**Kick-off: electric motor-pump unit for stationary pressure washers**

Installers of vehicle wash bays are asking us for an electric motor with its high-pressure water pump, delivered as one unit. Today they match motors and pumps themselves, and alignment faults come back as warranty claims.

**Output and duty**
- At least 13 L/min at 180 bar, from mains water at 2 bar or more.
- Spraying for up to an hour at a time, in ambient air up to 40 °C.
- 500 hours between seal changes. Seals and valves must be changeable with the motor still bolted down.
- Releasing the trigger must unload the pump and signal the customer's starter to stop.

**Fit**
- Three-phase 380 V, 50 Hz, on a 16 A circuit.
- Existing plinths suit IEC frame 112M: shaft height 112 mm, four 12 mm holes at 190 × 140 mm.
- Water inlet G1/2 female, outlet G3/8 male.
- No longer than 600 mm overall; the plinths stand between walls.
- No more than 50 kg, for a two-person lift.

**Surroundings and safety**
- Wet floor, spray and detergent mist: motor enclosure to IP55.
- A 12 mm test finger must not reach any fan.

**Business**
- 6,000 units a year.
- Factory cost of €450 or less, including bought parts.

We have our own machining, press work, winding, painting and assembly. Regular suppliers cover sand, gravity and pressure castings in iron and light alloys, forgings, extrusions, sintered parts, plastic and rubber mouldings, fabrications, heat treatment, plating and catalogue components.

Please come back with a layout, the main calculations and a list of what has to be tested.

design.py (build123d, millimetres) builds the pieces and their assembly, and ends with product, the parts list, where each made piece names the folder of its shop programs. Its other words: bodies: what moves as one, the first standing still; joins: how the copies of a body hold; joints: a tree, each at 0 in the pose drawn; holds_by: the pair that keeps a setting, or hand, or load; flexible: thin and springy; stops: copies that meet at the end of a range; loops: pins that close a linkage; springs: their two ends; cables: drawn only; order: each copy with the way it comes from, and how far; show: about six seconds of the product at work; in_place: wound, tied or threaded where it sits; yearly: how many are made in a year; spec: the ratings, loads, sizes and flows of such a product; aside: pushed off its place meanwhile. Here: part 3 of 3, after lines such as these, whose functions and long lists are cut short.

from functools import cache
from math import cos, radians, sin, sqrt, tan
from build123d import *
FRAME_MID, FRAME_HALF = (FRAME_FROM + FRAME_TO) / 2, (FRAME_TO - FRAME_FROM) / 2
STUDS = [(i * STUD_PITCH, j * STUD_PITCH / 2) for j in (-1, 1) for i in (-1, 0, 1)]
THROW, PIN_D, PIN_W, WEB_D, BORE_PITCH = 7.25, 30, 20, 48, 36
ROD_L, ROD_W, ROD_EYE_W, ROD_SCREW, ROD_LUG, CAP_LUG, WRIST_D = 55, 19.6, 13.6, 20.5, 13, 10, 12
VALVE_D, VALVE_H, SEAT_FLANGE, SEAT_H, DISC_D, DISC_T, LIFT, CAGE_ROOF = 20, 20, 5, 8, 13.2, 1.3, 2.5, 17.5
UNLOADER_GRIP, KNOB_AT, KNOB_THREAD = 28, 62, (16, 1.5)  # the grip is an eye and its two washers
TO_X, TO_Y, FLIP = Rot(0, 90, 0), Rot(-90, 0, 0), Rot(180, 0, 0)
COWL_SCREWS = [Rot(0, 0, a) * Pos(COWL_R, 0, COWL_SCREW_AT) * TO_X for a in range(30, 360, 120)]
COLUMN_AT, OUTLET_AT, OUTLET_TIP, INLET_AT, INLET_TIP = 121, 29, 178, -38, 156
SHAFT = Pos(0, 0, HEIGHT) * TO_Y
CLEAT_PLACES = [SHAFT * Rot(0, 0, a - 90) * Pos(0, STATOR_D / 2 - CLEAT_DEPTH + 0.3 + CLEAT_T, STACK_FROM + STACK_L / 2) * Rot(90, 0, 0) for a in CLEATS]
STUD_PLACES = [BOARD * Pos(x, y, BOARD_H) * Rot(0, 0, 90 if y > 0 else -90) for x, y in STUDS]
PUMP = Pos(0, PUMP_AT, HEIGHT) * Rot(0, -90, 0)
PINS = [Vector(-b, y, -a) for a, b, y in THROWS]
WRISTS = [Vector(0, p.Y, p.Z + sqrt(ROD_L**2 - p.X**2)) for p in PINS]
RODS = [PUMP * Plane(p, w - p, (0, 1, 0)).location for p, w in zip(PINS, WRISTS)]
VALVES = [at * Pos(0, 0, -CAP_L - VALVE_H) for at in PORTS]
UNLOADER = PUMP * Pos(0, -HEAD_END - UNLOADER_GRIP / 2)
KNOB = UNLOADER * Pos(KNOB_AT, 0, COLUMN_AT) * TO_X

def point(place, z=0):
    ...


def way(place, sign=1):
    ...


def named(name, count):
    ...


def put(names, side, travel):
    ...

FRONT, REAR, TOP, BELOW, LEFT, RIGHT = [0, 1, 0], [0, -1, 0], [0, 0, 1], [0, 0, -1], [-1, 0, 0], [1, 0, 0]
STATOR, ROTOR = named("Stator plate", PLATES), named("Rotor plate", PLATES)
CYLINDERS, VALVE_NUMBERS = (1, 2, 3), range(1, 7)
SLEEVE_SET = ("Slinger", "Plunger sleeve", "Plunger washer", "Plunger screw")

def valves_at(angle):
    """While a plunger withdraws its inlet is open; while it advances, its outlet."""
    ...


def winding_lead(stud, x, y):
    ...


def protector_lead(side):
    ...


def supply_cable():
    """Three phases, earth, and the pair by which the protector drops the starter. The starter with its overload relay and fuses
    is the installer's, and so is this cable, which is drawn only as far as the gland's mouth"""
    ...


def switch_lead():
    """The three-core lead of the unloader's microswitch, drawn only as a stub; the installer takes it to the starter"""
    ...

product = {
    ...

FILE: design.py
    "joints": [
        {"name": "shaft", "type": "hinge", "on": "frame", "moves": "rotor", "at": point(SHAFT, FRAME_MID), "axis": FRONT},
        *[{"name": f"big end {k}", "type": "hinge", "on": "rotor", "moves": f"rod {k}", "at": point(at), "axis": FRONT} for k, at in zip(CYLINDERS, RODS)],
        *[{"name": f"stroke {k}", "type": "slide", "on": "frame", "moves": f"plunger {k}", "at": point(PUMP * Pos(w)), "axis": LEFT, "range": [ROD_L - THROW - w.Z, ROD_L + THROW - w.Z]}
          for k, w in zip(CYLINDERS, WRISTS)],
        *[{"name": f"valve {k}", "type": "slide", "on": "frame", "moves": f"disc {k}", "at": point(at, SEAT_H), "axis": way(at), "range": [0, LIFT], "holds_by": "load"} for k, at in zip(VALVE_NUMBERS, VALVES)],
        {"name": "pressure", "type": "screw", "on": "frame", "moves": "knob", "at": point(KNOB), "axis": TOP, "pitch": KNOB_THREAD[1], "range": [0, 1800],  # from 200 bar down to bypass
         "holds_by": ["Unloader knob-1", "Unloader body-1"]},
    ],
    "loops": [{"between": [f"rod {k}", f"plunger {k}"], "at": point(PUMP * Pos(w)), "axis": FRONT} for k, w in zip(CYLINDERS, WRISTS)],
    "stops": [{"joint": f"valve {k}", "at": at, "between": [f"Valve disc-{k}", f"{other}-{k}"]} for k in VALVE_NUMBERS for at, other in ((0, "Valve seat"), (LIFT, "Valve cage"))],
    "springs": [{"copy": f"Valve spring-{k}", "from": [f"disc {k}", point(at, SEAT_H + DISC_T)], "to": ["frame", point(at, CAGE_ROOF)]} for k, at in zip(VALVE_NUMBERS, VALVES)],

    "cables": [*[winding_lead(at, *stud) for at, stud in zip(STUD_PLACES, STUDS)], *[protector_lead(s) for s in (-1, 1)], *supply_cable(), switch_lead()],
    "order": [
        {"put": ["Frame-1"]},
        {"group": "stator", "steps": [{"put": STATOR[:1]}, *[put(plate, FRONT, 10) for plate in STATOR[1:]],
                                      *[put(f"Cleat-{k + 1}", way(at, -1), 10) for k, at in enumerate(CLEAT_PLACES)], {"put": ["Winding-1"], "in_place": "wound"}]},
        put("@stator", FRONT, 230), put("Stator screw-1", TOP, 35),
        {"group": "rotor", "steps": [
            {"put": ROTOR[:1]}, *[put(plate, FRONT, 10) for plate in ROTOR[1:]],
            put("Rotor cage-1", FRONT, 160),  # it is cast in place through the stack
            put("Shaft-1", FRONT, 290),
            put(["Rear bearing inner ring-1", "Rear bearing outer ring-1"], REAR, 90),
            {"group": "front end", "steps": [{"put": ["Front shield-1"]}, put(["Front bearing inner ring-1", "Front bearing outer ring-1"], REAR, 40), put("Shield circlip-1", REAR, 20)]},
            put("@front end", FRONT, 50), put("Shaft circlip-1", FRONT, 20)]},
        put("@rotor", FRONT, 320),
        {"group": "rear end", "steps": [{"put": ["Rear shield-1"]}, put("Rear seal-1", FRONT, 40), put("Wave washer-1", FRONT, 40)]},
        put("@rear end", REAR, 100), put(named("Tie bolt", 4), FRONT, 275),
        {"group": "fan", "steps": [{"put": ["Fan-1"]}, put("Pinch screw-1", TOP, 20), put("Pinch nut-1", BELOW, 10)]},
        put("@fan", REAR, 60), put("Cowl-1", REAR, 100),
        *[put(screw, way(SHAFT * at), 15) for screw, at in zip(named("Cowl screw", 3), COWL_SCREWS)],
        put(["Terminal board-1", *named("Terminal stud", 6)], TOP, 40), put(named("Board screw", 2), TOP, 40),
        *[put(f"{name}-1", TOP, 40) for name in ("Earth lug", "Earth washer", "Earth screw", "Protector strip", "Strip screw")],
        *[put(named(name, count), TOP, 25) for name, count in (("Lug", 6), ("Link", 3), ("Supply lug", 3), ("Terminal washer", 6), ("Terminal nut", 6))],
        put("Box gasket-1", TOP, 20),
        {"group": "box", "steps": [{"put": ["Terminal box-1"]}, put(named("Insert", 4), TOP, 15), put("Cable gland-1", LEFT, 15)]},
        put("@box", TOP, 20), put(named("Box screw", 4), TOP, 50), put("Lid gasket-1", TOP, 10), put("Lid-1", TOP, 10), put(named("Lid screw", 4), TOP, 20),

        {"group": "pump", "steps": [
            {"put": ["Crankcase-1"]}, put("Case circlip-1", REAR, 20), put("Main bearing outer ring-1", FRONT, 160),
            *[step for k in CYLINDERS for step in (
                {"group": f"piston {k}", "steps": [{"put": [f"Plunger-{k}"]}, put(f"Connecting rod-{k}", RIGHT, 30), put(f"Wrist pin-{k}", FRONT, 30)]},
                put(f"@piston {k}", RIGHT, 190))],
            {"group": "crank", "steps": [{"put": ["Crankshaft-1"]}, put("Main bearing inner ring-1", REAR, 75), put("Main bearing inner ring-2", FRONT, 25)]},
            {**put("@crank", FRONT, 210), "aside": {f"{name}-{k}": [p.Z - WEB_D / 2 - 0.5, 0, 0] for k, p in zip(CYLINDERS, PINS) for name in ("Connecting rod", "Plunger", "Wrist pin")}},
            put("Main bearing outer ring-2", FRONT, 30), put("Shim-1", FRONT, 15),
            {"group": "side", "steps": [{"put": ["Side cover-1"]}, put("Side O-ring-1", REAR, 10)]},
            put("@side", FRONT, 15), put(named("Side screw", 4), FRONT, 25),
            *[put(names, way(at * TO_X, -1), 70) for k, at in zip(CYLINDERS, RODS) for names in (f"Rod cap-{k}", [f"Rod screw-{2 * k - 1}", f"Rod screw-{2 * k}"])],
            put("Crank seal-1", REAR, 55), put("Key-1", RIGHT, 10), put(named("Plunger oil seal", 3), LEFT, 65),
            *[put(named(name, 3), LEFT, 70) for name in SLEEVE_SET],
            {"group": "cover", "steps": [{"put": ["Rear cover-1"]}, put("Cover O-ring-1", LEFT, 5)]},
            put("@cover", RIGHT, 10), put(named("Cover screw", 4), RIGHT, 25),
            put(["Sight glass-1", "Drain plug-1"], RIGHT, 15), put("Filler-1", TOP, 20),
            {"group": "head", "steps": [
                {"put": ["Pump head-1"]}, *[put(named(name, 3), RIGHT, 30) for name in ("Header ring", "High pressure seal", "Back-up ring", "Front guide")],
                *[step for k in CYLINDERS for step in (
                    {"group": f"guide {k}", "steps": [{"put": [f"Rear guide-{k}"]}, put(f"Guide O-ring-{k}", LEFT, 12), put(f"Low pressure seal-{k}", LEFT, 10)]},
                    put(f"@guide {k}", RIGHT, 15))],
                *[step for k, at in zip(VALVE_NUMBERS, VALVES) for step in (
                    {"group": f"valve {k}", "steps": [{"put": [f"Valve seat-{k}"]}, put(f"Seat O-ring-{k}", way(at, -1), 10), *[put(f"Valve {name}-{k}", way(at), 20) for name in ("disc", "spring", "cage")]]},
                    put(f"@valve {k}", way(at), 40),
                    {"group": f"cap {k}", "steps": [{"put": [f"Valve cap-{k}"]}, put(f"Cap O-ring-{k}", way(at, -1), 20)]},
                    put(f"@cap {k}", way(at), 20))]]},
            put("@head", LEFT, 65), put(named("Head screw", 8), LEFT, 85),
            put(["Outlet seal-1", "Inlet seal-1"], FRONT, 10), put(["Outlet plug-1", "Inlet plug-1"], FRONT, 20)]},
        put("@pump", FRONT, 70), put(named("Pump washer", 4), FRONT, 10), put(named("Pump screw", 4), FRONT, 30),
        put(["Outlet seal-2", "Inlet seal-2"], LEFT, 60), put(["Unloader body-1", "Unloader knob-1"], LEFT, 90),
        put(["Outlet seal-3", "Inlet seal-3"], REAR, 10), put(["Outlet bolt-1", "Inlet bolt-1"], REAR, 45),
    ],
    "show": [{"move": {"pressure": 180}, "seconds": 1},
             *[{"move": {"shaft": angle + 60, **valves_at(angle + 30)}, "seconds": 0.4, "steady": True} for angle in range(0, 720, 60)]],
    "spec": {
        "volts": 380, "watts": 5500, "ip": 55,
        "mates": [["Unloader body-1", "G3/8"], ["Unloader body-1", "G1/2"]],
        "loads": [{"joint": "shaft", "newton_metres": 36}, {"in": "Pump head-1", "bar": 200}],
        "flows": [{"of": "water", "bar": 200, "in": point(UNLOADER * Pos(INLET_AT, 0), INLET_TIP - 3), "out": point(UNLOADER * Pos(OUTLET_AT, 0), OUTLET_TIP - 3),
                   "open": {f"valve {k}": LIFT for k in VALVE_NUMBERS}, "shut": {f"valve {k}": 0 for k in VALVE_NUMBERS}}],
    },
}
